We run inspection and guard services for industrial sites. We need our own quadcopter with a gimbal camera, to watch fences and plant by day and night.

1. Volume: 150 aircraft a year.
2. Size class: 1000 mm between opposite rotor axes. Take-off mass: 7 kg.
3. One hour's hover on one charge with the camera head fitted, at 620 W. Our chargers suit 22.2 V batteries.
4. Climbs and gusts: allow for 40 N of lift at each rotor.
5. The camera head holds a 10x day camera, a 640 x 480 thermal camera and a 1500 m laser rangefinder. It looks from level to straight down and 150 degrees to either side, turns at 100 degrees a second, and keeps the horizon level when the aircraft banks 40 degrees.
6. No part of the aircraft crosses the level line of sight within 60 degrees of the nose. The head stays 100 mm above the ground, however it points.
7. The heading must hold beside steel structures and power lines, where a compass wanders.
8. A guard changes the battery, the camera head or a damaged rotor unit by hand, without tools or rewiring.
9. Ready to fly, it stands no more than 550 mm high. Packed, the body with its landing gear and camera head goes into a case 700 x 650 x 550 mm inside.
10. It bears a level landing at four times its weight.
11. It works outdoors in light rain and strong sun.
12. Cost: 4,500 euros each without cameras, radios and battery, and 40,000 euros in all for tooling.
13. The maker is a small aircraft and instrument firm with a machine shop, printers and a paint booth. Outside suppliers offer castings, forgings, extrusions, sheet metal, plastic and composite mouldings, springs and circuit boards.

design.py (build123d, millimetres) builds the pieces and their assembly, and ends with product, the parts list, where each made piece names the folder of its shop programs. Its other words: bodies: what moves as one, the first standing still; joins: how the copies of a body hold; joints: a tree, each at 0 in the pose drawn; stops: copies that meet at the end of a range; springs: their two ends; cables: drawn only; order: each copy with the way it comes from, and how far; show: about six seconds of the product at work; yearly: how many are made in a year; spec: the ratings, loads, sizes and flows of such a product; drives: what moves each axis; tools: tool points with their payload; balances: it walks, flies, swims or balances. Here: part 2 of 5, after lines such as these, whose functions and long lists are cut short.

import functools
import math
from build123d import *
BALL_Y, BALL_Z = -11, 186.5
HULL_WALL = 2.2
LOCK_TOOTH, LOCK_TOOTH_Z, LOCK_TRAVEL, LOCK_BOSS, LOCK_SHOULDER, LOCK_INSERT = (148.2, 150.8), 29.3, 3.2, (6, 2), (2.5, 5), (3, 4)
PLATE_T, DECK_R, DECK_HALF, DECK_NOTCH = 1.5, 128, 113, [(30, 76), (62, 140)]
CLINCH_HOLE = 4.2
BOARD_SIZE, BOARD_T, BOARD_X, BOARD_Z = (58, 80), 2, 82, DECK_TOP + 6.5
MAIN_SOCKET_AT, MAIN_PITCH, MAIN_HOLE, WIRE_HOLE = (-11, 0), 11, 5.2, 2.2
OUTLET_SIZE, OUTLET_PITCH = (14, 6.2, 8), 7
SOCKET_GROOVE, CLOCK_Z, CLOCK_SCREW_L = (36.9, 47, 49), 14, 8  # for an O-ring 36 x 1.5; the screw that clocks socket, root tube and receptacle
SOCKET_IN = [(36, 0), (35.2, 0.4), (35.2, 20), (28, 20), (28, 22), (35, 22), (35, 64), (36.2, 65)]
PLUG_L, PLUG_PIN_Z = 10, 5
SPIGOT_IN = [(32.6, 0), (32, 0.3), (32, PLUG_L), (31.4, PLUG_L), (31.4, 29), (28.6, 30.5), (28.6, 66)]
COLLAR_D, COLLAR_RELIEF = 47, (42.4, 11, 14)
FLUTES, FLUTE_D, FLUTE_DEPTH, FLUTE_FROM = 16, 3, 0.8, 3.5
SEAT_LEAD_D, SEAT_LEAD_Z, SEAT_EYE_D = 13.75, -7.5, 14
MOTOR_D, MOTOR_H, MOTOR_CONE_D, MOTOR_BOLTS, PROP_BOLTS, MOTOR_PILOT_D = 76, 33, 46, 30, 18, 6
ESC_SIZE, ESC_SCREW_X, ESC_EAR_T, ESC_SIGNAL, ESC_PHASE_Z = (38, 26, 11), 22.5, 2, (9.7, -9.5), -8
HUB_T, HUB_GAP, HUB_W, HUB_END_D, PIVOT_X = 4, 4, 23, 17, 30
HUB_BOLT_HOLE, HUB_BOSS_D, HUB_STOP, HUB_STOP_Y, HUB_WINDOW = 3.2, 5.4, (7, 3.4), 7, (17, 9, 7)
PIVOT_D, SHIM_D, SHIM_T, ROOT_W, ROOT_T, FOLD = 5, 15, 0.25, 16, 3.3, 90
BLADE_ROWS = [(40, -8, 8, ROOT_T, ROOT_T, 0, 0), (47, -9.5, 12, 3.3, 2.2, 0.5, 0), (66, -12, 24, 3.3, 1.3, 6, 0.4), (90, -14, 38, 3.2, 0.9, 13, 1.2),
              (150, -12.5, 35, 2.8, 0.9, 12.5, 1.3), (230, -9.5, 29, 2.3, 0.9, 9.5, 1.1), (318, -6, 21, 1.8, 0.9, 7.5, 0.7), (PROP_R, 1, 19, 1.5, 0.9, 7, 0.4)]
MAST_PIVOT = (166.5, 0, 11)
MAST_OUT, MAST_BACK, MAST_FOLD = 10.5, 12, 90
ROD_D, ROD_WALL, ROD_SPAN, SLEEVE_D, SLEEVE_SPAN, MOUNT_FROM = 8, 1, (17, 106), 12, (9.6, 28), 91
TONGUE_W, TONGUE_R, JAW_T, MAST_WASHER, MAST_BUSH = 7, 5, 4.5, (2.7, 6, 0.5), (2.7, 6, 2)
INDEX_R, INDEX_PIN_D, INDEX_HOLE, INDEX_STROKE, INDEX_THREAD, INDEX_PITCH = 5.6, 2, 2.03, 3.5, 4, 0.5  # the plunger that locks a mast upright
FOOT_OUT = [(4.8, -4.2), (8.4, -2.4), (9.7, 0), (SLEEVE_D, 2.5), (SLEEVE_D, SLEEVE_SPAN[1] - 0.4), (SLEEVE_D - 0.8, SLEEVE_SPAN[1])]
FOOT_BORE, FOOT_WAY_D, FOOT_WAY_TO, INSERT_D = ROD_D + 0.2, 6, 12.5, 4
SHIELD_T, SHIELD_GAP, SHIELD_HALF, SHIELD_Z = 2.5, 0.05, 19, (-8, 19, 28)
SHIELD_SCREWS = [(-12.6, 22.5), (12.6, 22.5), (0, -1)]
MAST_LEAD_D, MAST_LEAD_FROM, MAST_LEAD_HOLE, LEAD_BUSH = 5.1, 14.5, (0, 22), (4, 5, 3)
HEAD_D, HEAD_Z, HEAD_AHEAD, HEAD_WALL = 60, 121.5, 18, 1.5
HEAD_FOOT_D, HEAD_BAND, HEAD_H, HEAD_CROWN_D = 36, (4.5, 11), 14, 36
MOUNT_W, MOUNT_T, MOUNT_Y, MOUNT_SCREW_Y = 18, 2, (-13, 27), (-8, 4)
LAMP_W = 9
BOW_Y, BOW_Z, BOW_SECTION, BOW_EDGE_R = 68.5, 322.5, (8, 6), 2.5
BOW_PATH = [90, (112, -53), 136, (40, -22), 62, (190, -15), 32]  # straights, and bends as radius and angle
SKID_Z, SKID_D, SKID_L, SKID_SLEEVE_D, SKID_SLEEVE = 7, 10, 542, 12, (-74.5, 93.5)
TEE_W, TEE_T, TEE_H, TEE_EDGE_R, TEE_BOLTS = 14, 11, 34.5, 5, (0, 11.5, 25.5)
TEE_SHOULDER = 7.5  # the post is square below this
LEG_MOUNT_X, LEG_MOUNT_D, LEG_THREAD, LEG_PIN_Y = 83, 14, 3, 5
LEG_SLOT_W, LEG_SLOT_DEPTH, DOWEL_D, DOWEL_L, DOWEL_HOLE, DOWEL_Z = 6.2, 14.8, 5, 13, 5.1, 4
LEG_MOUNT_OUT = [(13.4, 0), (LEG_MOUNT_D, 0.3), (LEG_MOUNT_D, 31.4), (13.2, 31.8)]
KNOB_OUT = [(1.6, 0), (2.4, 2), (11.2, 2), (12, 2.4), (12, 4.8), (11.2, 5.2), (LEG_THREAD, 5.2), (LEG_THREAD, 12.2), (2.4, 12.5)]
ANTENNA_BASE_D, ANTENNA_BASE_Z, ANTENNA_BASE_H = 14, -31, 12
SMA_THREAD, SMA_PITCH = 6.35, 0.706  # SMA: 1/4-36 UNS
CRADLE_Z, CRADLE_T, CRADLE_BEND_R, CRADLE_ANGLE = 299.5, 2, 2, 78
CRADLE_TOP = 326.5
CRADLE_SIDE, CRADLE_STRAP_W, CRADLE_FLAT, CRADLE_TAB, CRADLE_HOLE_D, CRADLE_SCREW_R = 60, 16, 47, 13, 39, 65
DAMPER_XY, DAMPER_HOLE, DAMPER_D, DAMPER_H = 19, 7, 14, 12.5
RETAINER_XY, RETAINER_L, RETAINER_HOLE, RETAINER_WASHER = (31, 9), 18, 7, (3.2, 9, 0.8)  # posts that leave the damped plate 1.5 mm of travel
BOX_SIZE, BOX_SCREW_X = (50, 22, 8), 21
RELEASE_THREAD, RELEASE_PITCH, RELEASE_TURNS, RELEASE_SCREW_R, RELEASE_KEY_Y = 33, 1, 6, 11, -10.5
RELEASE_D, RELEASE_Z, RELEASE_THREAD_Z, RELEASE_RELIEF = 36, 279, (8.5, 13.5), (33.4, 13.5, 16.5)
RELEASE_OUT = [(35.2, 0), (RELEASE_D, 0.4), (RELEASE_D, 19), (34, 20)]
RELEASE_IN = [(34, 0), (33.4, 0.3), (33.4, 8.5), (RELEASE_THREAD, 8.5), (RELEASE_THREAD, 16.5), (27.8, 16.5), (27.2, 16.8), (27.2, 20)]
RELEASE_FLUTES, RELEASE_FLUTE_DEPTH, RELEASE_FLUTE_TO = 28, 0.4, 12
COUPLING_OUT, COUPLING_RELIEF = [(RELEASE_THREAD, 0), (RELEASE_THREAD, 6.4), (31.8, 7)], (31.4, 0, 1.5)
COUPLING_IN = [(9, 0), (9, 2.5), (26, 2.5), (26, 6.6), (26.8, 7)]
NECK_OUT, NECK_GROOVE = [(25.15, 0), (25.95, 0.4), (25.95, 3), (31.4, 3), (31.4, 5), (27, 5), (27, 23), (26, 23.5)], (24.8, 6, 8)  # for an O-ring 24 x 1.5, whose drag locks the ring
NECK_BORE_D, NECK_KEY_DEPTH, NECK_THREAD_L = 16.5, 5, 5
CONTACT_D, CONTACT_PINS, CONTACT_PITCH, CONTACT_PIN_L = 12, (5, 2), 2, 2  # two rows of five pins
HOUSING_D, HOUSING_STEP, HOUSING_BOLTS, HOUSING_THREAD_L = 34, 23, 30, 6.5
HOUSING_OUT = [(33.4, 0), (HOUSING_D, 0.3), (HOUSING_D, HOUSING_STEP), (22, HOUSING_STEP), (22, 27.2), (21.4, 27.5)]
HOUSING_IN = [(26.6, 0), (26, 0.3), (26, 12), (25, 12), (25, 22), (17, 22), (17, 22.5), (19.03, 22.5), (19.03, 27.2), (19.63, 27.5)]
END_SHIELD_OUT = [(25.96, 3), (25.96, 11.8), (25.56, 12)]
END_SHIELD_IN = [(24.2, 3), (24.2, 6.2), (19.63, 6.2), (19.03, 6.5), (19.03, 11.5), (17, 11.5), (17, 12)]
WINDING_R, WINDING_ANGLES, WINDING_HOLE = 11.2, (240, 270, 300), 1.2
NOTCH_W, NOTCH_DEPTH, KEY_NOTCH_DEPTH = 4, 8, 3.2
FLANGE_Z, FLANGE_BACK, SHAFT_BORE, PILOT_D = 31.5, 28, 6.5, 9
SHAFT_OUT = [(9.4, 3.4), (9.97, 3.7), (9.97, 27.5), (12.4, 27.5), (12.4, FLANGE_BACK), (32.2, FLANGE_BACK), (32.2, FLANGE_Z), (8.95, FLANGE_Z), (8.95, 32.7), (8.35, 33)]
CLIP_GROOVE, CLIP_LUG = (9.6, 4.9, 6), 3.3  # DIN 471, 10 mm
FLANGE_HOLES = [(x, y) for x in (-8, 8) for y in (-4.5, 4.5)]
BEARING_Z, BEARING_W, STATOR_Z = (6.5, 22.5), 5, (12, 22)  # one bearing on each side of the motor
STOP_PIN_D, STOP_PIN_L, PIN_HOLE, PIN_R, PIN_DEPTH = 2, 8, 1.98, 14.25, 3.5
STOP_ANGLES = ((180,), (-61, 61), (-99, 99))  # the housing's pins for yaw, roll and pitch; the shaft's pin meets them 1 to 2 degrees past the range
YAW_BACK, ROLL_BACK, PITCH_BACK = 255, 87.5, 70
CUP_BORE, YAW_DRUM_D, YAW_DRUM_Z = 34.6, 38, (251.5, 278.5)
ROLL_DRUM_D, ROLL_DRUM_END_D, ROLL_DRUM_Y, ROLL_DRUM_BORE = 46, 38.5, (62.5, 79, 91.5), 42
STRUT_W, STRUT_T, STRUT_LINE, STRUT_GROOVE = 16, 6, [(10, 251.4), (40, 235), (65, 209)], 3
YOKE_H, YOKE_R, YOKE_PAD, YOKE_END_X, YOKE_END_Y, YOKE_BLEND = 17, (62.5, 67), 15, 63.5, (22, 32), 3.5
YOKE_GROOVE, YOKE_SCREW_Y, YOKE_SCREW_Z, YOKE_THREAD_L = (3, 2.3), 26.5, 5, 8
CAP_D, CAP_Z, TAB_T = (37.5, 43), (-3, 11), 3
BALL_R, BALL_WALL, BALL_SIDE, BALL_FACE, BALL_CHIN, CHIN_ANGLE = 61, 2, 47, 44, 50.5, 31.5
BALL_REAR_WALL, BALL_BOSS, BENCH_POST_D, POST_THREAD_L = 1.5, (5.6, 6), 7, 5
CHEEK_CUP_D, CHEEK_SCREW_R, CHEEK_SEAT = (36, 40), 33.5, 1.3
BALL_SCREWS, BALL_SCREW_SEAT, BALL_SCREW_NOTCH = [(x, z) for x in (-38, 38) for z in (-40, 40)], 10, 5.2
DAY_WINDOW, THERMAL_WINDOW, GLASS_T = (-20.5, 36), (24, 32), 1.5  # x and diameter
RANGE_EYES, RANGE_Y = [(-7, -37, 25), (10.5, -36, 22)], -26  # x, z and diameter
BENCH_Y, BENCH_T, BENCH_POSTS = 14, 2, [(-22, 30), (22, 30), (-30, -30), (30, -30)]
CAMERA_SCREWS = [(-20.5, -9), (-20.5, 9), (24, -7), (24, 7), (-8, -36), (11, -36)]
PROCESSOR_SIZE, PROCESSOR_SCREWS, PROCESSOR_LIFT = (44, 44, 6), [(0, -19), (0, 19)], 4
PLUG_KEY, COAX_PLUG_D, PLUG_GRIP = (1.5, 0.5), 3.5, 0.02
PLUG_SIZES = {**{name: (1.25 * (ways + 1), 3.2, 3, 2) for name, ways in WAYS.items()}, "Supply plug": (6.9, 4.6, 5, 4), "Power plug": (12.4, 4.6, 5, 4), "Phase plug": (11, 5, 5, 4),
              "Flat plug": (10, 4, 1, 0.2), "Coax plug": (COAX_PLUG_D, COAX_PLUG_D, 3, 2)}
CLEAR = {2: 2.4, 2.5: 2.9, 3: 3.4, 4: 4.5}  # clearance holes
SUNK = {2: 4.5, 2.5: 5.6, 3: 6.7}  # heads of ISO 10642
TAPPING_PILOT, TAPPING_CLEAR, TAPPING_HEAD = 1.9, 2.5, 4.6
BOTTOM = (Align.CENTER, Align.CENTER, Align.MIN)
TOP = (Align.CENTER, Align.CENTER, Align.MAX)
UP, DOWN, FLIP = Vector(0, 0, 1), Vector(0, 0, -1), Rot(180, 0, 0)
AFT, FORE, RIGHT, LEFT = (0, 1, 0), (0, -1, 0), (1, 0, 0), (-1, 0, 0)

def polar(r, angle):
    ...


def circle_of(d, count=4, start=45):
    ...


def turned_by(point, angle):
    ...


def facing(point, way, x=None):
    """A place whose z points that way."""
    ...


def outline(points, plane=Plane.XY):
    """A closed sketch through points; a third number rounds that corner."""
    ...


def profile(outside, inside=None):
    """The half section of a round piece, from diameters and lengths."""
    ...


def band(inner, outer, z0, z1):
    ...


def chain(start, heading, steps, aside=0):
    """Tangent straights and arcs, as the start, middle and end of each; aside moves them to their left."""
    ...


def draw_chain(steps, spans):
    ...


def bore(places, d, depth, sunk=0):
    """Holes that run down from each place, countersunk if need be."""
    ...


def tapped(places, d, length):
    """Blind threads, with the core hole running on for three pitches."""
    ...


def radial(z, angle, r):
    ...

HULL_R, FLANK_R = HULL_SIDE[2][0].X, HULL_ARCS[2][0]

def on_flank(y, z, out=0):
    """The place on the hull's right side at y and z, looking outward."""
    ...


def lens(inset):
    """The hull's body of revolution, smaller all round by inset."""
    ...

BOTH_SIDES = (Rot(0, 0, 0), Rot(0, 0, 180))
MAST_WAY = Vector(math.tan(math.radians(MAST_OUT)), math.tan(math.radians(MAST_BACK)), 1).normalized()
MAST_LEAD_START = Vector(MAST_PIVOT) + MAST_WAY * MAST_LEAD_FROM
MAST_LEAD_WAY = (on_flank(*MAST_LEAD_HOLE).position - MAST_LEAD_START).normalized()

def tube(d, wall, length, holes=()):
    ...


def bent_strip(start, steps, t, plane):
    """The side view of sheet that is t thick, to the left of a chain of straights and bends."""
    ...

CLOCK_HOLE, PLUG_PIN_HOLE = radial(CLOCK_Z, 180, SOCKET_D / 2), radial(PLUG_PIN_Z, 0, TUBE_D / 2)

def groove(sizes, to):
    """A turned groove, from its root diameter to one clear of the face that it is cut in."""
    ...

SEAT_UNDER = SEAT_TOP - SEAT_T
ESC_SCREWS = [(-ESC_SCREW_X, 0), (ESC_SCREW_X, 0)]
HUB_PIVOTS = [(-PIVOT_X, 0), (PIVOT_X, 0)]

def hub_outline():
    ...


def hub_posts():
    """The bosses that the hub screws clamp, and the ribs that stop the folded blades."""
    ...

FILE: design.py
def make_lower_hub():
    with BuildPart() as hub:
        extrude(hub_outline(), HUB_T)
        extrude(hub_posts(), HUB_GAP)
        bore([Pos(x, y, HUB_T + HUB_GAP) for x, y in circle_of(PROP_BOLTS)], HUB_BOLT_HOLE, HUB_T + HUB_GAP)
        bore([Pos(0, 0, HUB_T)], MOTOR_PILOT_D, HUB_T)
        bore([Pos(x, y, HUB_T) for x, y in HUB_PIVOTS], 4, HUB_T)
    return hub.part


def make_upper_hub():
    with BuildPart() as hub:
        extrude(hub_outline(), HUB_T)
        bore([Pos(x, y, HUB_T) for x, y in circle_of(PROP_BOLTS)], HUB_BOLT_HOLE, HUB_T)
        bore([Pos(0, 0, HUB_T)], MOTOR_PILOT_D, HUB_T)
        bore([Pos(x, y, HUB_T) for x, y in HUB_PIVOTS], PIVOT_D, HUB_T)
    return hub.part


def blade_line(row):
    """Trailing edge, middle and leading edge of a blade's mean line at that row."""
    _, trail, lead, _, _, pitch, camber = row
    rise = math.tan(math.radians(pitch)) * (lead - trail) / 2
    return [Vector(trail, -rise - camber / 2), Vector((trail + lead) / 2, camber / 2), Vector(lead, rise - camber / 2)]


def blade_section(row):
    halves = [Vector(0, t / 2) for t in (row[4], row[3], row[4])]
    upper, lower = ([p + h * side for p, h in zip(blade_line(row), halves)] for side in (1, -1))
    with BuildSketch(Plane.YZ.offset(row[0] - PIVOT_X)) as section:
        with BuildLine():
            Bezier(upper[0], upper[1] * 2 - (upper[0] + upper[2]) / 2, upper[2])
            Line(upper[2], lower[2])
            Bezier(lower[2], lower[1] * 2 - (lower[0] + lower[2]) / 2, lower[0])
            Line(lower[0], upper[0])
        make_face()
    return section.sketch


@functools.cache
def make_anticlockwise_blade():  # bought in balanced pairs: pressed carbon, with a steel bush in the root
    sections = [blade_section(row) for row in BLADE_ROWS]
    with BuildPart() as blade:
        with BuildSketch():
            Circle(ROOT_W / 2)
            Rectangle(BLADE_ROWS[0][0] - PIVOT_X, ROOT_W, align=(Align.MIN, Align.CENTER))
            Circle(PIVOT_D / 2 + 0.02, mode=Mode.SUBTRACT)
        extrude(amount=ROOT_T / 2, both=True)
        loft(sections, ruled=True)
    return blade.part


def make_clockwise_blade():
    other = make_anticlockwise_blade()
    with BuildPart() as blade:
        mirror(other, Plane.XZ)
    return blade.part


# ---------------------------------------------------------------- masts

def along_mast(length):
    return Vector(MAST_PIVOT) + MAST_WAY * length


MAST_AXIS = facing(MAST_PIVOT, MAST_WAY)
KNUCKLE = Pos(*MAST_PIVOT) * Rot(0, MAST_OUT, 0)
MAST_TOP = along_mast((HEAD_Z - MAST_PIVOT[2]) / MAST_WAY.Z)
HEAD_AT = MAST_TOP - Vector(0, HEAD_AHEAD, 0)
JAW_Y, JAW_FRONT, JAW_BACK, JAW_BELOW = TONGUE_W / 2 + MAST_WASHER[2], TONGUE_R + 0.5, 20, 8.6
MAST_LEAN = math.degrees(math.asin(MAST_WAY.Y))  # out of the plane that it folds in
FEET = [facing((s * MAST_PIVOT[0], 0, MAST_PIVOT[2]), (s * MAST_WAY.X, MAST_WAY.Y, MAST_WAY.Z), Vector(1, 0, 0).rotate(Axis.Y, s * MAST_OUT)) for s in (1, -1)]
FOOT_LEAD_HOLE = (FEET[0].inverse() * facing(MAST_LEAD_START + MAST_LEAD_WAY * 8, MAST_LEAD_WAY), MAST_LEAD_D, 8)
LEAD_BUSHES = [*[facing(*[(s * v.X, v.Y, v.Z) for v in (MAST_LEAD_START + MAST_LEAD_WAY * FOOT_WAY_D / 2, MAST_LEAD_WAY)]) for s in (1, -1)],
               *[side * on_flank(*MAST_LEAD_HOLE, -0.2) for side in BOTH_SIDES]]
FOOT_PIVOT_HOLE = (Rot(MAST_LEAN, 0, 0) * facing((0, TONGUE_W / 2, 0), AFT), 2.7, TONGUE_W + 1)
JAW_ENDS = [KNUCKLE * facing((0, s * (JAW_Y + JAW_T), 0), (0, s, 0)) for s in (-1, 1)]
INDEX_PLACE = KNUCKLE * facing((0, JAW_Y + JAW_T, INDEX_R), AFT)
FOOT_INDEX_HOLE = (Rot(MAST_LEAN, 0, 0) * facing((0, TONGUE_W / 2, INDEX_R), AFT), INDEX_HOLE, TONGUE_W + 1)
BRACKET_HOLES = [*[(on_flank(y, z, SHIELD_T + 0.5), CLEAR[3], SHIELD_T + 1) for y, z in SHIELD_SCREWS], (on_flank(*MAST_LEAD_HOLE, 6), MAST_LEAD_D, 7), (JAW_ENDS[0], MAST_BUSH[1] + 0.1, JAW_T + 0.5)]


@functools.cache
def bracket_bodies():
    """The bracket before its back is hollowed, and the body that its back lies on."""
    outer, inner = lens(-SHIELD_GAP - SHIELD_T), lens(-SHIELD_GAP)
    tip, shoulder, top = SHIELD_Z
    with BuildPart() as bracket:
        with BuildSketch(Plane.YZ.offset(DECK_R)) as shield:
            with BuildLine():
                RadiusArc((0, tip), (SHIELD_HALF, shoulder), -34)
                Polyline((SHIELD_HALF, shoulder), (SHIELD_HALF - 2, top), (-SHIELD_HALF + 2, top), (-SHIELD_HALF, shoulder))
                RadiusArc((-SHIELD_HALF, shoulder), (0, tip), -34)
            make_face()
            fillet(shield.vertices(), 4)
        extrude(amount=HULL_R - DECK_R + 10)
        add(outer, mode=Mode.INTERSECT)
        for y, width, height in ((-JAW_Y, JAW_T, INDEX_R + 3.8), (JAW_Y + JAW_T, JAW_T, INDEX_R + 3.8), (JAW_Y, 2 * JAW_Y, TONGUE_R + 2.5)):
            jaw = [(-JAW_BACK, -JAW_BELOW), (JAW_FRONT, -JAW_BELOW, 2), (JAW_FRONT, height, 5), (-JAW_BACK, height)]
            extrude(Pos(*MAST_PIVOT) * outline(jaw, Plane.XZ.offset(-y)), width, dir=FORE)
        slot = [(-TONGUE_R, -TONGUE_R, TONGUE_R - 1), (15, -TONGUE_R), (15, 25), (-TONGUE_R, 25)]
        extrude(KNUCKLE * outline(slot, Plane.XZ), JAW_Y, both=True, mode=Mode.SUBTRACT)
    return bracket.part, inner


def make_mast_bracket():  # the bolt's spring and bush press the tongue against the far jaw, which carries the plunger
    front, back = bracket_bodies()
    with BuildPart() as bracket:
        add(front)
        add(back, mode=Mode.SUBTRACT)
        for place, d, depth in BRACKET_HOLES:
            bore([place], d, depth)
        bore(JAW_ENDS[1:], 2.5, JAW_T)
        bore([INDEX_PLACE], INDEX_THREAD, JAW_T)
    return bracket.part


@functools.cache
def make_right_mast_foot():
    with BuildPart() as foot:
        revolve(profile(FOOT_OUT), Axis.Z)
        with BuildSketch(Plane(Rot(MAST_LEAN, 0, 0)).offset(SLEEVE_SPAN[0])):
            Circle(SLEEVE_D)
            Rectangle(2 * TONGUE_R, TONGUE_W, mode=Mode.SUBTRACT)
        extrude(amount=-SLEEVE_SPAN[1], mode=Mode.SUBTRACT)
        bore([Pos(0, 0, SLEEVE_SPAN[1])], FOOT_BORE, SLEEVE_SPAN[1] - ROD_SPAN[0])
        bore([Pos(0, 0, SLEEVE_SPAN[1])], FOOT_WAY_D, SLEEVE_SPAN[1] - FOOT_WAY_TO)
        for place, d, depth in (FOOT_PIVOT_HOLE, FOOT_INDEX_HOLE, FOOT_LEAD_HOLE):
            bore([place], d, depth)
    return foot.part


@functools.cache
def make_right_head_mount():
    flare = (HEAD_Z - MOUNT_T - MAST_PIVOT[2]) / MAST_WAY.Z
    with BuildPart() as mount:
        revolve(MAST_AXIS * profile([(SLEEVE_D, MOUNT_FROM), (SLEEVE_D + 1, flare - 9), (MOUNT_W - 1, flare - 1), (MOUNT_W - 1, flare + 3)]), Axis(MAST_PIVOT, MAST_WAY))
        split(bisect_by=Plane.XY.offset(HEAD_Z - 1), keep=Keep.BOTTOM)
        with BuildSketch(Plane(HEAD_AT)):
            with Locations((0, sum(MOUNT_Y) / 2)):
                RectangleRounded(MOUNT_W, MOUNT_Y[1] - MOUNT_Y[0], 5)
        extrude(amount=-MOUNT_T)
        bore([MAST_AXIS * Pos(0, 0, ROD_SPAN[1])], ROD_D + 0.2, ROD_SPAN[1] - MOUNT_FROM + 1)
        bore([MAST_AXIS * Pos(0, 0, flare + 6)], ROD_D - 2, 15)
        bore([Pos(HEAD_AT) * Pos(0, y) for y in MOUNT_SCREW_Y], TAPPING_CLEAR, MOUNT_T)
    return mount.part


def make_left_mast_foot():
    other = make_right_mast_foot()
    with BuildPart() as foot:
        mirror(other, Plane.YZ)
    return foot.part


def make_left_head_mount():
    other = make_right_head_mount()
    with BuildPart() as mount:
        mirror(other, Plane.YZ)
    return mount.part


def make_mast_rod():
    return tube(ROD_D, ROD_WALL, ROD_SPAN[1] - ROD_SPAN[0])


def lamp_notches():
    with Locations(*[(s * HEAD_D / 2, 0, HEAD_BAND[0]) for s in (-1, 1)]):
        Box(8, LAMP_W + 0.2, HEAD_BAND[1] - HEAD_BAND[0] - 1, align=BOTTOM, mode=Mode.SUBTRACT)


def make_head_base():
    r, (low, high) = HEAD_D / 2, HEAD_BAND
    with BuildPart() as base:
        revolve(outline([(0, 0), (HEAD_FOOT_D / 2, 0), (r, low), (r, high - 1), (r - HEAD_WALL, high - 1), (r - HEAD_WALL, low + 1), (HEAD_FOOT_D / 2, HEAD_WALL), (0, HEAD_WALL)], Plane.XZ), Axis.Z)
        with Locations(*[(0, y, 0) for y in MOUNT_SCREW_Y]):
            Cylinder(3, low + 1, align=BOTTOM)
        bore([Pos(0, y, low + 1) for y in MOUNT_SCREW_Y], TAPPING_PILOT, low + 1)
        bore([Pos(0, HEAD_AHEAD, low)], ROD_D - 1, low)
        lamp_notches()
    return base.part


def make_head_cap():
    r, high = HEAD_D / 2, HEAD_BAND[1]
    inner = r - HEAD_WALL - 0.1
    with BuildPart() as cap:
        revolve(outline([(0, HEAD_H), (HEAD_CROWN_D / 2, HEAD_H, 20), (r, high), (r, high - 1), (inner, high - 1), (inner, high - 2.5), (inner - 1.2, high - 2.5), (inner - 1.2, high),
                         (HEAD_CROWN_D / 2, HEAD_H - HEAD_WALL), (0, HEAD_H - HEAD_WALL)], Plane.XZ), Axis.Z)
        lamp_notches()
    return cap.part


# ---------------------------------------------------------------- landing gear

BOW_HALF = chain((0, 0), 0, BOW_PATH)
SKID_X, LEG_END = BOW_HALF[-1][2].X, BOW_Z + BOW_HALF[-1][2].Y
BOW_HOLES = [SKID_Z + z - LEG_END for z in TEE_BOLTS[1:]]  # from each end
TEE_POCKET, TEE_FLOOR = (BOW_SECTION[0] + 0.2, BOW_SECTION[1] + 0.2), LEG_END - SKID_Z
TEE_BORE, BOLT_HOLE = SKID_SLEEVE_D + 0.2, 2.7  # the lowest bolt draws the thin ring shut on the sleeve


def make_leg_bow():
    with BuildPart() as bow:
        with BuildLine(Plane.XZ):
            draw_chain(BOW_PATH, BOW_HALF)
        with BuildSketch(Plane.YZ):
            RectangleRounded(*BOW_SECTION[::-1], BOW_EDGE_R)
        sweep()
        bore([facing((SKID_X + TEE_W / 2, 0, LEG_END + z - BOW_Z), (1, 0, 0)) for z in BOW_HOLES], BOLT_HOLE, TEE_W)
        bore([facing((LEG_MOUNT_X, BOW_SECTION[1] / 2, 0), AFT)], BOLT_HOLE, BOW_SECTION[1])
        mirror(about=Plane.YZ)
    return bow.part


def tee_outline():
    with BuildSketch(Plane.XZ) as side:
        Circle(TEE_W / 2)
        Rectangle(TEE_W, TEE_SHOULDER, align=(Align.CENTER, Align.MIN))
    return side.sketch


def make_tee_clamp():
    with BuildPart() as tee:
        extrude(tee_outline(), TEE_T / 2, both=True)
        with BuildSketch(Plane.XY.offset(TEE_SHOULDER)):
            RectangleRounded(TEE_W, TEE_T, TEE_EDGE_R)
        extrude(amount=TEE_H - TEE_SHOULDER)
        bore([facing((0, TEE_T / 2, 0), (0, 1, 0))], TEE_BORE, TEE_T)
        with BuildSketch(Plane.XY.offset(TEE_FLOOR)):
            RectangleRounded(*TEE_POCKET, BOW_EDGE_R + 0.05)
        extrude(amount=TEE_H, mode=Mode.SUBTRACT)
        bore([facing((TEE_W / 2, 0, z), (1, 0, 0)) for z in TEE_BOLTS], BOLT_HOLE, TEE_W)
    return tee.part


SKID_HOLES = [(radial(SKID_L / 2 + y, 0, SKID_D / 2), BOLT_HOLE, SKID_D) for y in (-BOW_Y, BOW_Y)]
SLEEVE_HOLES = [(radial(y - SKID_SLEEVE[0], 0, SKID_SLEEVE_D / 2), BOLT_HOLE, SKID_SLEEVE_D) for y in (-BOW_Y, BOW_Y)]
SKID_WALL, SLEEVE_WALL = 1, 0.9


def make_skid():
    return tube(SKID_D, SKID_WALL, SKID_L, SKID_HOLES)


def make_skid_sleeve():
    return tube(SKID_SLEEVE_D, SLEEVE_WALL, SKID_SLEEVE[1] - SKID_SLEEVE[0], SLEEVE_HOLES)


LEG_MOUNT_H, LEG_SCREW_DEPTH = LEG_MOUNT_OUT[-1][1], 9
DOWEL_PLACE = radial(DOWEL_Z, 90, LEG_MOUNT_D / 2)
FORK_BOLT, FORK_THREAD = (radial(LEG_SLOT_DEPTH - BOW_SECTION[0] / 2, angle, LEG_MOUNT_D / 2) for angle in (270, 90))
LEG_PIN_PLACE, LEG_PIN_DEPTH = Pos(0, LEG_PIN_Y, LEG_MOUNT_H), STOP_PIN_L - PLATE_T + 0.1


def make_leg_mount():  # a fork: the thumb screw in its cross dowel presses the bow home, and a bolt through the bow ties and clamps the prongs
    with BuildPart() as mount:
        revolve(profile(LEG_MOUNT_OUT), Axis.Z)
        Box(2 * LEG_MOUNT_D, LEG_SLOT_W, LEG_SLOT_DEPTH, align=BOTTOM, mode=Mode.SUBTRACT)
        bore([DOWEL_PLACE], DOWEL_HOLE, LEG_MOUNT_D)
        bore([FORK_BOLT], BOLT_HOLE, LEG_MOUNT_D / 2)
        bore([FORK_THREAD], 2.5, LEG_MOUNT_D / 2)
        bore([LEG_PIN_PLACE], PIN_HOLE, LEG_PIN_DEPTH)
        tapped([Pos(0, 0, LEG_MOUNT_H)], 4, LEG_SCREW_DEPTH)
    return mount.part


KNOB_H = KNOB_OUT[-1][1]


def make_thumb_screw():
    with BuildPart() as screw:
        revolve(profile(KNOB_OUT), Axis.Z)
    return screw.part


ANTENNA_BASE_OUT = [(ANTENNA_BASE_D - 1, 0), (ANTENNA_BASE_D, 0.5), (ANTENNA_BASE_D, ANTENNA_BASE_H)]
ANTENNA_BASE_IN = [(SMA_THREAD, 0), (SMA_THREAD, 5), (11, 5), (11, ANTENNA_BASE_H)]


def make_antenna_base():
    with BuildPart() as base:
        revolve(profile(ANTENNA_BASE_OUT, ANTENNA_BASE_IN), Axis.Z)
    return base.part


# ---------------------------------------------------------------- gimbal

DAMPERS = [(x, y) for x in (-DAMPER_XY, DAMPER_XY) for y in (-DAMPER_XY, DAMPER_XY)]
RETAINERS = [(x * RETAINER_XY[0], y * RETAINER_XY[1]) for x in (-1, 1) for y in (-1, 1)]
CRADLE_RISE = (CRADLE_TOP - CRADLE_T - CRADLE_Z - (2 * CRADLE_BEND_R + CRADLE_T) * (1 - polar(1, CRADLE_ANGLE)[0])) / polar(1, CRADLE_ANGLE)[1]
CRADLE_STRAP = [(CRADLE_BEND_R + CRADLE_T, CRADLE_ANGLE), CRADLE_RISE, (CRADLE_BEND_R, -CRADLE_ANGLE), CRADLE_TAB]


def cradle_floor():
    """The cradle's floor, with its straps along x and y."""
    with BuildSketch() as floor:
        RegularPolygon(CRADLE_SIDE / 2 + 7, 8, major_radius=False, rotation=22.5)
        Rectangle(2 * CRADLE_FLAT, CRADLE_STRAP_W)
        Rectangle(CRADLE_STRAP_W, 2 * CRADLE_FLAT)
        Circle(CRADLE_HOLE_D / 2, mode=Mode.SUBTRACT)
        with PolarLocations(BOX_SCREW_X - 0.5, 2, 135):  # ways for the key to the controller's screws
            Circle(2.5, mode=Mode.SUBTRACT)
        with PolarLocations(DAMPER_XY * math.sqrt(2), 4):
            Circle(DAMPER_HOLE / 2, mode=Mode.SUBTRACT)
        with Locations(*[turned_by(place, -45) for place in RETAINERS]):
            Circle(CLINCH_HOLE / 2, mode=Mode.SUBTRACT)
    return floor.sketch


def make_gimbal_cradle():
    strap = bent_strip((CRADLE_FLAT, 0), CRADLE_STRAP, CRADLE_T, Plane.XZ)
    with BuildPart() as cradle:
        extrude(cradle_floor(), CRADLE_T)
        for angle in (0, 90, 180, 270):
            extrude(strap.rotate(Axis.Z, angle), CRADLE_STRAP_W / 2, both=True)
        bore([Pos(x, y, CRADLE_TOP - CRADLE_Z) for x, y in circle_of(2 * CRADLE_SCREW_R, 4, 0)], CLEAR[3], CRADLE_T)
    return cradle.part


NECK_SCREWS, BOX_SCREWS = circle_of(2 * RELEASE_SCREW_R), [(-BOX_SCREW_X, 0), (BOX_SCREW_X, 0)]
DAMPER_PLATE_T = 2


def make_damper_plate():
    with BuildPart() as plate:
        with BuildSketch():
            RectangleRounded(2 * DAMPER_XY + DAMPER_D, 2 * DAMPER_XY + DAMPER_D, DAMPER_D / 2)
            with GridLocations(0, 2 * DAMPER_XY + DAMPER_D + 4, 1, 2):
                Circle(11, mode=Mode.SUBTRACT)
            RectangleRounded(*[2 * v + RETAINER_HOLE + 4 for v in RETAINER_XY], RETAINER_HOLE / 2 + 2)
            Circle(CONTACT_D / 2 + 0.5, mode=Mode.SUBTRACT)
            with Locations(*RETAINERS):
                Circle(RETAINER_HOLE / 2, mode=Mode.SUBTRACT)
            with Locations(*DAMPERS):
                Circle(DAMPER_HOLE / 2, mode=Mode.SUBTRACT)
            with Locations(*BOX_SCREWS):
                Circle(CLEAR[2.5] / 2, mode=Mode.SUBTRACT)
        extrude(amount=DAMPER_PLATE_T)
        bore([Pos(x, y, DAMPER_PLATE_T) for x, y in NECK_SCREWS], CLEAR[2.5], DAMPER_PLATE_T, SUNK[2.5])
    return plate.part


NECK_H, NECK_KEY = NECK_OUT[-1][1], facing((0, RELEASE_KEY_Y, 0), DOWN)


def make_gimbal_neck():  # its pilot centres the coupling, whose pin enters a hole in it and sets the gimbal's heading
    with BuildPart() as neck:
        revolve(profile(NECK_OUT, [(NECK_BORE_D, 0), (NECK_BORE_D, NECK_H)]), Axis.Z)
        groove(NECK_GROOVE, COLLAR_D)
        tapped([Pos(x, y, NECK_H) for x, y in NECK_SCREWS], 2.5, NECK_THREAD_L)
        bore([NECK_KEY], INDEX_HOLE, NECK_KEY_DEPTH, INDEX_HOLE + 1)
    return neck.part


RELEASE_FLUTE_R = RELEASE_D / 2 + FLUTE_D / 2 - RELEASE_FLUTE_DEPTH


def make_release_ring():  # captive on the neck; it draws the coupling home, and the gimbal itself doesn't turn
    with BuildPart() as ring:
        revolve(profile(RELEASE_OUT, RELEASE_IN), Axis.Z)
        groove(RELEASE_RELIEF, RELEASE_THREAD - 1)
        with BuildSketch():
            with PolarLocations(RELEASE_FLUTE_R, RELEASE_FLUTES):
                Circle(FLUTE_D / 2)
        extrude(amount=RELEASE_FLUTE_TO, mode=Mode.SUBTRACT)
    return ring.part


COUPLING_FLOOR, COUPLING_H = COUPLING_IN[1][1], COUPLING_OUT[-1][1]

def make_gimbal_coupling():
    with BuildPart() as coupling:
        revolve(profile(COUPLING_OUT, COUPLING_IN), Axis.Z)
        groove(COUPLING_RELIEF, COLLAR_D)
        bore([Pos(x, y, COUPLING_FLOOR) for x, y in FLANGE_HOLES], CLEAR[2.5], COUPLING_FLOOR, SUNK[2.5])
        bore([Pos(0, RELEASE_KEY_Y, COUPLING_FLOOR)], PIN_HOLE, COUPLING_FLOOR)
    return coupling.part


HOUSING_SCREWS = circle_of(HOUSING_BOLTS)
STOP_HOLES = [polar(PIN_R, 90 + angle) for angles in STOP_ANGLES for angle in angles]


def make_drive_housing():
    with BuildPart() as housing:
        revolve(profile(HOUSING_OUT, HOUSING_IN), Axis.Z)
        Box(NOTCH_W, HOUSING_D, NOTCH_DEPTH, align=(Align.CENTER, Align.MIN, Align.MIN), mode=Mode.SUBTRACT)
        Box(NOTCH_W, HOUSING_D, KEY_NOTCH_DEPTH, align=(Align.CENTER, Align.MAX, Align.MIN), mode=Mode.SUBTRACT)  # for the board's key
        tapped([facing((x, y, 0), DOWN) for x, y in HOUSING_SCREWS], 2, HOUSING_THREAD_L)
        bore([Pos(x, y, HOUSING_STEP) for x, y in STOP_HOLES], PIN_HOLE, PIN_DEPTH)
    return housing.part


WINDING_HOLES = [Pos(*polar(WINDING_R, angle), END_SHIELD_OUT[-1][1]) for angle in WINDING_ANGLES]


def make_end_shield():  # carries the rear bearing and the driver board
    with BuildPart() as shield:
        revolve(profile(END_SHIELD_OUT, END_SHIELD_IN), Axis.Z)
        bore(WINDING_HOLES, WINDING_HOLE, BEARING_W + 1)
    return shield.part


def make_drive_shaft():
    with BuildPart() as shaft:
        revolve(profile(SHAFT_OUT, [(SHAFT_BORE, SHAFT_OUT[0][1]), (SHAFT_BORE, SHAFT_OUT[-1][1])]), Axis.Z)
        groove(CLIP_GROOVE, HOUSING_D)
        bore([Pos(x, y, FLANGE_Z) for x, y in FLANGE_HOLES], 2.5, FLANGE_Z - FLANGE_BACK)
        bore([Pos(0, PIN_R, FLANGE_Z)], PIN_HOLE, FLANGE_Z - FLANGE_BACK)
    return shaft.part


YAW_DRIVE = Pos(0, 0, YAW_BACK)
ROLL_DRIVE = facing((0, ROLL_BACK, BALL_Z), (0, -1, 0), (1, 0, 0))
PITCH_DRIVE = facing((PITCH_BACK, BALL_Y, BALL_Z), (-1, 0, 0), (0, 0, 1))
PITCH_IDLER = facing((-PITCH_BACK, BALL_Y, BALL_Z), (1, 0, 0), (0, 0, -1))
YAW_FLOOR, ROLL_FLOOR = YAW_BACK - YAW_DRUM_Z[0], ROLL_DRUM_Y[2] - ROLL_BACK
ROLL_MOUTH, ROLL_KNEE = ROLL_BACK - ROLL_DRUM_Y[0], ROLL_BACK - ROLL_DRUM_Y[1]
YAW_ARM_SCREWS = [drive * facing((x, y, -floor), DOWN) for drive, floor in ((YAW_DRIVE, YAW_FLOOR), (ROLL_DRIVE, ROLL_FLOOR)) for x, y in HOUSING_SCREWS]
YAW_LEAD_HOLE = (Pos(0, 12, YAW_BACK), 6, 9)


def strut_side(lower, upper):
    """The side view of the yaw arm's strut, between two distances from its middle line."""
    with BuildSketch(Plane.YZ) as side:
        with BuildLine():
            middle = ThreePointArc(*STRUT_LINE, mode=Mode.PRIVATE)
            rims = [[middle @ t + (middle @ t - middle.arc_center).normalized() * d for t in (0, 0.5, 1)] for d in (lower, upper)]
            for rim in rims:
                ThreePointArc(*rim)
            Line(rims[0][0], rims[1][0])
            Line(rims[0][2], rims[1][2])
        make_face()
    return side.sketch


@functools.cache
def yaw_arm_bodies():
    """The casting's outside, and the rooms of its yaw drum and of its roll drum."""
    with BuildPart() as outside:
        extrude(strut_side(-STRUT_T / 2, STRUT_T / 2), STRUT_W / 2, both=True)
        bore([place * Pos(0, 0, STRUT_T * 2) for place in YAW_ARM_SCREWS[:len(HOUSING_SCREWS)]], SUNK[2] + 2.5, STRUT_T * 3)  # room for the countersink
        revolve(profile([(YAW_DRUM_D - 1, YAW_DRUM_Z[0]), (YAW_DRUM_D, YAW_DRUM_Z[0] + 0.5), (YAW_DRUM_D, YAW_DRUM_Z[1])]), Axis.Z)
        revolve(ROLL_DRIVE * profile([(ROLL_DRUM_END_D, -ROLL_FLOOR), (ROLL_DRUM_D, ROLL_KNEE), (ROLL_DRUM_D, ROLL_MOUTH)]), Axis(ROLL_DRIVE.position, (0, 1, 0)))
    with BuildPart() as yaw_room:
        with Locations(YAW_DRIVE):
            Cylinder(CUP_BORE / 2, 2 * HOUSING_D, align=BOTTOM)
    with BuildPart() as roll_room:
        revolve(ROLL_DRIVE * profile([(CUP_BORE, 0), (CUP_BORE, 1.5), (ROLL_DRUM_BORE, ROLL_KNEE), (ROLL_DRUM_BORE, 4 * HOUSING_D)]), Axis(ROLL_DRIVE.position, (0, 1, 0)))
        with BuildSketch(Plane.YZ):  # the lead's groove under the strut
            with BuildLine():
                floor = ThreePointArc(*[(y, z - 0.5) for y, z in STRUT_LINE])
                far = ROLL_BACK - 4 * HOUSING_D
                Polyline(floor @ 1, (STRUT_LINE[2][0] + 3, BALL_Z + CUP_BORE / 2), (far, BALL_Z + CUP_BORE / 2), (far, STRUT_LINE[0][1] - 0.5), floor @ 0)
            make_face()
        extrude(amount=STRUT_GROOVE / 2, both=True)
    return outside.part, yaw_room.part, roll_room.part


def make_yaw_arm():
    outside, yaw_room, roll_room = yaw_arm_bodies()
    with BuildPart() as arm:
        add(outside)
        add([yaw_room, roll_room], mode=Mode.SUBTRACT)
        bore(YAW_ARM_SCREWS, CLEAR[2], ROLL_FLOOR, SUNK[2])
        bore([YAW_LEAD_HOLE[0]], *YAW_LEAD_HOLE[1:])
    return arm.part


DUST_RING = (32.6, ROLL_DRUM_BORE - 0.2, 1.5)  # bore, outside and thickness


def make_dust_ring():
    with BuildPart() as ring:
        with BuildSketch():
            Circle(DUST_RING[1] / 2)
            Circle(DUST_RING[0] / 2, mode=Mode.SUBTRACT)
            with Locations((0, DUST_RING[1] / 2)):
                Circle(2.5, mode=Mode.SUBTRACT)
        extrude(amount=DUST_RING[2])
    return ring.part


def yoke_room(more=0):
    """What the yoke leaves free round the ball, seen from above."""
    r = YOKE_R[0] + more
    with BuildSketch() as room:
        Circle(r)
        with Locations((0, r)):
            RectangleRounded(2 * YOKE_PAD + 10, 20, 9, align=(Align.CENTER, Align.MAX))
    return room.sketch


def yoke_outline():
    room = yoke_room()
    with BuildSketch() as plan:
        Circle(YOKE_R[1])
        with Locations((0, YOKE_R[1])):
            Trapezoid(2 * YOKE_PAD + 20, 10, 45, align=(Align.CENTER, Align.MAX))
        Rectangle(2 * YOKE_END_X, YOKE_END_Y[1], align=(Align.CENTER, Align.MIN))
        with Locations((0, YOKE_END_Y[0])):
            Rectangle(2 * YOKE_END_X, YOKE_R[1], align=(Align.CENTER, Align.MIN), mode=Mode.INTERSECT)
        add(room, mode=Mode.SUBTRACT)
        fillet([v for v in plan.vertices() if abs(math.hypot(v.X, v.Y) - YOKE_R[1]) < 0.01 and v.Y > YOKE_END_Y[0] and abs(v.X) > 1], YOKE_BLEND)
    return plan.sketch


YOKE_HOLES = [facing((x, YOKE_R[0], z), (0, -1, 0)) for x, z in FLANGE_HOLES]
YOKE_THREADS = [facing((s * YOKE_END_X, YOKE_SCREW_Y, z), (s, 0, 0)) for s in (1, -1) for z in (-YOKE_SCREW_Z, YOKE_SCREW_Z)]


def make_roll_yoke():
    with BuildPart() as yoke:
        extrude(yoke_outline(), YOKE_H / 2, both=True)
        extrude(yoke_room(YOKE_GROOVE[1]), YOKE_GROOVE[0] / 2, both=True, mode=Mode.SUBTRACT)  # the lead's groove
        bore([facing((0, YOKE_R[1], 0), (0, 1, 0))], PILOT_D, 8)
        bore(YOKE_HOLES, CLEAR[2.5], 8, SUNK[2.5])
        bore(YOKE_THREADS, 2, YOKE_THREAD_L + 2)
    return yoke.part


TAB_Z = PITCH_BACK - YOKE_END_X


def make_side_cap():
    tab = [(CAP_D[0] / 2 - 4, CAP_Z[0] + 1.5), (YOKE_END_Y[0], TAB_Z - TAB_T, 3), (YOKE_END_Y[1] - 1, TAB_Z - TAB_T), (YOKE_END_Y[1] - 1, TAB_Z),
           (YOKE_END_Y[0] - 0.2, TAB_Z), (YOKE_END_Y[0] - 0.2, CAP_Z[1]), (CAP_D[0] / 2 - 4, CAP_Z[1])]
    with BuildPart() as cap:
        revolve(outline([(0, CAP_Z[0]), (CAP_D[0] / 2, CAP_Z[0], 1.5), (CAP_D[1] / 2, CAP_Z[1]), (0, CAP_Z[1])], Plane.XZ), Axis.Z)
        extrude(outline(tab, Plane.YZ), YOKE_H / 2, both=True)
        bore([Pos(0, 0, CAP_Z[1])], HOUSING_D + 0.3, CAP_Z[1])
        revolve(band(9, 11, CAP_Z[0], CAP_Z[0] + 0.4), Axis.Z, mode=Mode.SUBTRACT)
        extrude(outline([(HOUSING_D / 2 - 1, 2), (HOUSING_D / 2 + 1, 2), (YOKE_END_Y[0], TAB_Z), (YOKE_END_Y[0], CAP_Z[1]), (HOUSING_D / 2 - 1, CAP_Z[1])], Plane.YZ),
                NOTCH_W / 2, both=True, mode=Mode.SUBTRACT)  # the lead's way
        bore([facing((x, y, CAP_Z[0]), DOWN) for x, y in HOUSING_SCREWS], CLEAR[2], -CAP_Z[0], SUNK[2])
        bore([facing((x, YOKE_SCREW_Y, TAB_Z - TAB_T), DOWN) for x in (-YOKE_SCREW_Z, YOKE_SCREW_Z)], CLEAR[2], TAB_T, SUNK[2])
    return cap.part


CHEEK_SCREWS = circle_of(2 * CHEEK_SCREW_R, 6, 30)
FRONT_BOSSES, REAR_BOSSES = ([facing((s * BALL_SIDE, y, z), (s, 0, 0)) for s in (-1, 1) for z, y in CHEEK_SCREWS if y * half > 0] for half in (-1, 1))
CHEEK_Z, CHEEK_FLOOR = PITCH_BACK - BALL_SIDE, FLANGE_Z + 2.5


def make_ball_cheek():
    inner, outer = (d / 2 for d in CHEEK_CUP_D)
    on_ball = lambda r, radius=BALL_R: (r, PITCH_BACK - math.sqrt(radius ** 2 - r ** 2))
    rim = math.sqrt(BALL_R ** 2 - BALL_SIDE ** 2) - 0.5
    with BuildPart() as cheek:
        with BuildSketch(Plane.XZ):
            with BuildLine():
                ThreePointArc(on_ball(rim - 0.5), on_ball(CHEEK_SCREW_R), on_ball(CAP_D[1] / 2 + 2))
                Polyline(on_ball(CAP_D[1] / 2 + 2), (CAP_D[1] / 2 + 0.3, CAP_Z[1] + 0.6), (inner, CAP_Z[1] + 0.6), (inner, FLANGE_Z), (PILOT_D / 2 + 0.1, FLANGE_Z), (PILOT_D / 2 + 0.1, CHEEK_FLOOR),
                         (outer, CHEEK_FLOOR), on_ball(outer, BALL_R - BALL_WALL), on_ball(CHEEK_SCREW_R - 4, BALL_R - BALL_WALL), (CHEEK_SCREW_R - 4, CHEEK_Z), (rim - 0.5, CHEEK_Z), on_ball(rim - 0.5))
            make_face()
        revolve(axis=Axis.Z)
        bore([Pos(x, y, CHEEK_FLOOR) for x, y in FLANGE_HOLES], CLEAR[2.5], 3, SUNK[2.5])
        bore([Pos(x, y, CHEEK_Z) for x, y in CHEEK_SCREWS], TAPPING_CLEAR, 8)
        bore([Pos(x, y, CHEEK_Z - CHEEK_SEAT) for x, y in CHEEK_SCREWS], TAPPING_HEAD, 8)
    return cheek.part


def ball_body(inset):
    chin = Vector(0, *polar(1, 180 + CHIN_ANGLE))
    with BuildPart() as ball:
        Sphere(BALL_R - inset, rotation=(0, 90, 0))
        Box(2 * (BALL_SIDE - inset), 2 * BALL_R + 2, 2 * BALL_R + 2, mode=Mode.INTERSECT)
        split(bisect_by=Plane.XZ.offset(BALL_FACE - 1.4 * inset), keep=Keep.BOTTOM)
        split(bisect_by=Plane(chin * (BALL_CHIN - inset), z_dir=chin), keep=Keep.BOTTOM)
    return ball.part


def range_eyes(more, plane):
    with BuildSketch(plane) as eyes:
        for x, z, d in RANGE_EYES:
            with Locations((x, z)):
                Circle(d / 2 + more)
    return eyes.sketch


def make_ball_front():
    skin, room, within = ball_body(0), ball_body(BALL_WALL), ball_body(BALL_WALL / 2)
    lip = BALL_R - BALL_REAR_WALL
    with BuildPart() as inside:
        with Locations(*FRONT_BOSSES):
            Cylinder(BALL_BOSS[0] / 2, BALL_BOSS[1] + 1, align=TOP)
        with Locations(*[(x, 0, z) for x, z in BALL_SCREWS]):
            Cylinder(4, BALL_R, rotation=(90, 0, 0))
        extrude(range_eyes(1.5, Plane.XZ.offset(-RANGE_Y - BALL_WALL)), BALL_R)
        add(within, mode=Mode.INTERSECT)
    with BuildPart() as tongue:  # centres the rear half
        revolve(outline([(lip - 1.7, -3), (lip + 0.5, -3), (lip + 0.5, 0), (lip - 0.25, 0), (lip - 0.4, 2.5), (lip - 1.7, 2.5)]), Axis.Y)
        Box(2 * BALL_SCREWS[-1][0] - 12, 10, 2 * BALL_R, mode=Mode.INTERSECT)
    with BuildPart() as front:
        add(skin)
        add(room, mode=Mode.SUBTRACT)
        add(inside.part)
        Cylinder(CHEEK_CUP_D[1] / 2 + 0.2, 2 * BALL_R, rotation=(0, 90, 0), mode=Mode.SUBTRACT)
        bore(FRONT_BOSSES, TAPPING_PILOT, BALL_BOSS[1] + 1.5)
        split(bisect_by=Plane.XZ, keep=Keep.TOP)
        add(tongue.part)
        for x, d in (DAY_WINDOW, THERMAL_WINDOW):
            bore([facing((x, -BALL_FACE, 0), (0, -1, 0))], d + 0.3, GLASS_T + 0.2, d + 1.7)
            bore([facing((x, -BALL_FACE, 0), (0, -1, 0))], d - 3, 4)
        extrude(range_eyes(0, Plane.XZ.offset(-RANGE_Y)), BALL_R, mode=Mode.SUBTRACT)
        extrude(range_eyes(-2, Plane.XZ.offset(-RANGE_Y - 4)), 5, mode=Mode.SUBTRACT)
        bore([facing((x, 0, z), (0, 1, 0)) for x, z in BALL_SCREWS], TAPPING_PILOT, 8)
    return front.part


POST_ENDS = [facing((x, BENCH_Y + BENCH_T, z), FORE) for x, z in BENCH_POSTS]
BALL_SCREW_HOLES = [facing((x, 0, z), FORE) for x, z in BALL_SCREWS]


def screw_slots(width, y):
    """Slots that run outward from the ball's four screws."""
    with BuildSketch(Plane.XZ.offset(-y)) as slots:
        for x, z in BALL_SCREWS:
            SlotCenterPoint((1.1 * x, 1.1 * z), (x, z), width)
    return slots.sketch


@functools.cache
def ball_rear_bodies():
    """The casting's outside, and its room, in which posts, bosses and ribs all run out toward the open side."""
    skin, hollow, (width, depth) = ball_body(0), ball_body(BALL_REAR_WALL), BALL_BOSS
    with BuildPart() as outside:
        add(skin)
        split(bisect_by=Plane.XZ, keep=Keep.BOTTOM)
        extrude(screw_slots(BALL_SCREW_NOTCH, BALL_SCREW_SEAT), BALL_R, dir=AFT, mode=Mode.SUBTRACT)
    with BuildPart() as room:
        add(hollow)
        bore(POST_ENDS, BENCH_POST_D, BALL_R)
        extrude(screw_slots(BALL_SCREW_NOTCH + 2 * BALL_REAR_WALL, 0), BALL_R, both=True, mode=Mode.SUBTRACT)
        with Locations(*[boss.position + Vector(0, -width / 2, 0) for boss in REAR_BOSSES]):
            Box(2 * depth, BALL_R, width, align=(Align.CENTER, Align.MIN, Align.CENTER), mode=Mode.SUBTRACT)
        Cylinder(CHEEK_CUP_D[1] / 2 + 0.2, 2 * BALL_SIDE, rotation=(0, 90, 0))
        split(bisect_by=Plane.XZ, keep=Keep.BOTTOM)
    return outside.part, room.part


def make_ball_rear():  # of metal: its four posts carry the bench, and lead the sensors' 6 W to the outside air
    outside, room = ball_rear_bodies()
    with BuildPart() as rear:
        add(outside)
        add(room, mode=Mode.SUBTRACT)
        bore(BALL_SCREW_HOLES, TAPPING_CLEAR, BALL_SCREW_SEAT)
        bore(REAR_BOSSES, 2, BALL_BOSS[1])
        tapped(POST_ENDS, 2, POST_THREAD_L)
    return rear.part


BENCH_OUTLINE = [(-27, 36, 5), (27, 36, 5), (35, 12, 5), (35, -35, 5), (17, -46, 5), (-15, -46, 5), (-35, -35, 5), (-35, 12, 5)]


def make_optical_bench():
    with BuildPart() as bench:
        extrude(outline(BENCH_OUTLINE), BENCH_T, dir=UP)
        with BuildSketch():
            with Locations((2, 0)):
                RectangleRounded(22, 24, 4)
            with Locations(*BENCH_POSTS, *CAMERA_SCREWS):
                Circle(CLEAR[2] / 2)
        extrude(amount=BENCH_T, mode=Mode.SUBTRACT)
        bore([Pos(x, y, BENCH_T) for x, y in PROCESSOR_SCREWS], 2, BENCH_T)
    return bench.part


# ---------------------------------------------------------------- bought parts

def round_part(outside, inside=None):
    with BuildPart() as part:
        revolve(profile(outside, inside), Axis.Z)
    return part.part


def ring_part(inner, outer, z0, z1):
    return round_part([(outer, z0), (outer, z1)], [(inner, z0), (inner, z1)])


HEADS = {"ISO4762": {2.5: (4.5, 2.5, 2), 3: (5.5, 3, 2.5)}, "ISO7380": {2.5: (4.7, 1.4, 1.5), 3: (5.7, 1.65, 2), 4: (7.6, 2.2, 2.5)},
         "ISO10642": {2: (4.5, 1.25, 1.3), 2.5: (5.6, 1.55, 1.5), 3: (6.7, 1.85, 2)}, "ISO4026": {2.5: (2.5, 0, 1.3), 3: (3, 0, 1.5)},
         "ISO7045": {2: (4, 1.6, 0)}, "TAPPING": {2.2: (4.2, 1.8, 0)}}  # head's diameter and height, and the key


def make_screw(name):
    kind, size = name.split()
    d, length = map(float, size.lstrip("M").split("x"))
    head, high, key = HEADS[kind][d]
    tip = [(0.4, -length), (d, -length + 0.8 * d)] if kind == "TAPPING" else [(0.77 * d, -length), (d, -length + 0.12 * d)]
    crown = {"ISO4762": [(d, 0), (head, 0), (head, 0.9 * high), (0.92 * head, high)], "ISO10642": [(d, -high), (head, 0)], "ISO4026": [(d, 0)],
             "ISO7380": [(d, 0), (head, 0), (head, 0.15 * high), (0.85 * head, 0.55 * high), (0.5 * head, high)]}.get(kind, [(d, 0), (head, 0), (head, 0.5 * high), (0.65 * head, high)])
    with BuildPart() as screw:
        revolve(profile(tip + crown), Axis.Z)
        with BuildSketch(Plane.XY.offset(crown[-1][1])):
            if key:
                RegularPolygon(key / 2, 6, major_radius=False)
            else:
                Rectangle(d, 0.5)
                Rectangle(0.5, d)
        extrude(amount=-0.45 * d, mode=Mode.SUBTRACT)
    return screw.part


def make_lock_nut():
    with BuildPart() as nut:
        with BuildSketch():
            RegularPolygon(2.5, 6, major_radius=False)
        extrude(amount=2)
        Cylinder(2.3, 2.75, align=BOTTOM)
        bore([Pos(0, 0, 3)], 2.5, 3)
    return nut.part


def make_clinch_nut(d):
    return round_part([(CLINCH_HOLE, -0.9), (CLINCH_HOLE, 0), (6.3, 0), (6.3, 1.5)], [(d, -0.9), (d, 1.5)])


def make_bracket_insert():  # its flange bears on the inside of the hull
    back = -HULL_WALL - 0.15
    return round_part([(7, back - 1.6), (7, back), (INSERT_D + 0.1, back), (INSERT_D + 0.1, -0.1)], [(3, back - 1.6), (3, -0.1)])


def make_cross_dowel():
    with BuildPart() as dowel:
        Cylinder(DOWEL_D / 2, DOWEL_L, rotation=(90, 0, 0))
        chamfer(dowel.edges().filter_by(GeomType.CIRCLE), 0.3)
        bore([Pos(0, 0, DOWEL_D / 2)], LEG_THREAD, DOWEL_D)
    return dowel.part


def make_o_ring(root, bore_d):
    """A cord of 1.5, in the middle of its gland."""
    with BuildPart() as ring:
        Torus((root + bore_d) / 4, 0.75)
    return ring.part


CONTACTS = [(0, -5.5, 3.5, 7), (0, 5.5, 3.5, 7), (6, -1.3, 1.5, 5), (6, 1.3, 1.5, 5)]  # place, diameter and length: two for power, which enter first, and two for the signal
RECEPTACLE_Z, RECEPTACLE_FLOAT = (10, 22, 25), 0.3


def make_arm_receptacle():  # floats on the tip of the clock screw, and its funnels draw it onto the plug's pins
    back, seat, face = RECEPTACLE_Z
    boss, flange = (d - 2 * RECEPTACLE_FLOAT for d in (SOCKET_IN[3][0], SOCKET_IN[5][0]))
    with BuildPart() as receptacle:
        revolve(profile([(boss - 1, back), (boss, back + 0.5), (boss, seat), (flange, seat), (flange, face - 0.2)]), Axis.Z)
        for x, y, d, length in CONTACTS:
            bore([Pos(x, y, face - 0.2)], d + 0.05, length + 1, 1.6 * d)
        bore([CLOCK_HOLE], CLEAR[3], CLOCK_SCREW_L + 0.5)
    return receptacle.part


def make_arm_plug():
    with BuildPart() as plug:
        Cylinder(SPIGOT_IN[1][0] / 2 - 0.05, PLUG_L, align=BOTTOM)
        for x, y, d, length in CONTACTS:
            with Locations((x, y)):
                Cylinder(d / 2, length - d / 2, align=TOP)
            with Locations((x, y, d / 2 - length)):
                Cone(d / 4, d / 2, d / 2, align=TOP)
        bore([PLUG_PIN_HOLE], STOP_PIN_D + 0.05, STOP_PIN_L + 0.5)
    return plug.part


def make_motor_stator():  # 24 wound teeth on a tube with two bearings
    with BuildPart() as stator:
        revolve(profile([(40, 0), (40, 5), (22, 5), (22, 11), (44, 11), (44, 19), (22, 19), (22, 24)],
                        [(13, 0), (13, 2), (8.1, 2), (8.1, 7), (14, 7), (14, 19), (8.1, 19), (8.1, 24)]), Axis.Z)
        with PolarLocations(27, 24):
            with Locations((0, 0, 15)):
                Box(11, 5.2, 12)
        with PolarLocations(33.1, 24):
            with Locations((0, 0, 15)):
                Box(1.6, 7.2, 8)
        bore([Pos(x, y, 5) for x, y in circle_of(MOTOR_BOLTS)], 3, 5)
    return stator.part


def make_motor_rotor():  # a bell with 28 magnets, on its shaft
    r = MOTOR_D / 2
    with BuildPart() as rotor:
        revolve(outline([(0, 0.5), (5.5, 0.5), (5.5, 1.9), (4, 1.9), (4, 24.1), (5.5, 24.1), (5.5, 25), (13, 25), (13, MOTOR_H - 2), (MOTOR_CONE_D / 2, MOTOR_H - 2), (r - 1.6, 23.5), (r - 1.6, 9),
                         (r, 9), (r, 24.5), (MOTOR_CONE_D / 2, MOTOR_H), (MOTOR_PILOT_D / 2 - 0.02, MOTOR_H), (MOTOR_PILOT_D / 2 - 0.02, MOTOR_H + 3), (0, MOTOR_H + 3)], Plane.XZ), Axis.Z)
        with PolarLocations(r - 2.4, 28):
            with Locations((0, 0, 15)):
                Box(2.2, 6, 9)
        bore([Pos(x, y, MOTOR_H) for x, y in circle_of(PROP_BOLTS)], 3, 7)
    return rotor.part


def esc_socket(side, y, z):
    return facing((side * ESC_SIZE[0] / 2, y, z - SEAT_UNDER), (side, 0, 0), (0, side, 0))


ESC_SOCKETS = [(esc_socket(-1, 0, SEAT_LEAD_Z), "Power plug"), (esc_socket(-1, *ESC_SIGNAL), "Three-way plug"), (esc_socket(1, 0, ESC_PHASE_Z), "Phase plug")]


def make_speed_controller():
    with BuildPart() as controller:
        Box(*ESC_SIZE, align=TOP)
        Box(2 * ESC_SCREW_X + 7, 12, ESC_EAR_T, align=TOP)
        bore([Pos(x, y) for x, y in ESC_SCREWS], CLEAR[2.5], ESC_EAR_T)
        cut_sockets(ESC_SOCKETS)
    return controller.part


OUTLET_MOUTH = Pos(0, 0, OUTLET_SIZE[2] / 2)


def make_arm_outlet():
    with BuildPart() as outlet:
        Box(*OUTLET_SIZE)
        with Locations(*[(side * OUTLET_PITCH / 2, -OUTLET_SIZE[1] / 2) for side in (-1, 1)]):
            Cylinder(WIRE_HOLE / 2 - 0.1, BOARD_T + 1, rotation=(90, 0, 0), align=BOTTOM)
        cut_sockets([(OUTLET_MOUTH, "Power plug")])
    return outlet.part


def make_blade_pivot():
    with BuildPart() as pivot:
        revolve(profile([(3.2, -12), (4, -11.6), (4, -HUB_T - HUB_GAP), (PIVOT_D - 0.03, -HUB_T - HUB_GAP), (PIVOT_D - 0.03, 0), (8.5, 0), (8.5, 1.2), (7.7, 1.6)]), Axis.Z)
        with BuildSketch(Plane.XY.offset(1.6)):
            RegularPolygon(1.25, 6, major_radius=False)
        extrude(amount=-2.2, mode=Mode.SUBTRACT)
    return pivot.part


def make_lock_screw():
    d, length = LOCK_SHOULDER
    with BuildPart() as screw:
        revolve(profile([(1.6, -3.5), (2, -3.3), (2, 0), (d, 0), (d, length), (4, length), (4, length + 1.5)]), Axis.Z)
        with BuildSketch(Plane.XY.offset(length + 1.5)):
            RegularPolygon(0.75, 6, major_radius=False)
        extrude(amount=-1.2, mode=Mode.SUBTRACT)
    return screw.part


def make_plunger_body():
    inside = [(INDEX_PIN_D + 0.05, -JAW_T), (INDEX_PIN_D + 0.05, 0), (3.1, 0), (3.1, INDEX_STROKE + 1), (INDEX_PIN_D + 0.05, INDEX_STROKE + 1), (INDEX_PIN_D + 0.05, INDEX_STROKE + 2)]
    with BuildPart() as body:
        with BuildSketch():
            RegularPolygon(2.5, 6, major_radius=False)
        extrude(amount=inside[-1][1])
        Cylinder(INDEX_THREAD / 2, JAW_T, align=TOP)
        revolve(profile(inside), Axis.Z, mode=Mode.SUBTRACT)
    return body.part


def make_plunger_pin():
    tip, knob = -JAW_T - INDEX_STROKE + 0.2, INDEX_STROKE + 2.1
    return round_part([(1.2, tip), (INDEX_PIN_D - 0.02, tip + 0.4), (INDEX_PIN_D - 0.02, 0), (3, 0), (3, 1), (INDEX_PIN_D - 0.02, 1), (INDEX_PIN_D - 0.02, knob), (4, knob), (4, knob + 1.5), (6.5, knob + 2.5),
                       (6.5, knob + 3.5), (5.5, knob + 4)])


def make_dowel_pin():
    return round_part([(1.6, 0), (STOP_PIN_D, 0.2), (STOP_PIN_D, STOP_PIN_L - 0.2), (1.6, STOP_PIN_L)])


def plug_section(kind, less=0):
    width, height = PLUG_SIZES[kind][:2]
    with BuildSketch() as section:
        if kind == "Coax plug":
            Circle((width - less) / 2)
        else:
            Rectangle(width - less, height - less)
            with Locations((0, height / 2)):
                Rectangle(PLUG_KEY[0] - less, 2 * PLUG_KEY[1] - less)
    return section.sketch


def cut_sockets(sockets):
    for place, kind in sockets:
        extrude(place * plug_section(kind, PLUG_GRIP), -PLUG_SIZES[kind][2], mode=Mode.SUBTRACT)
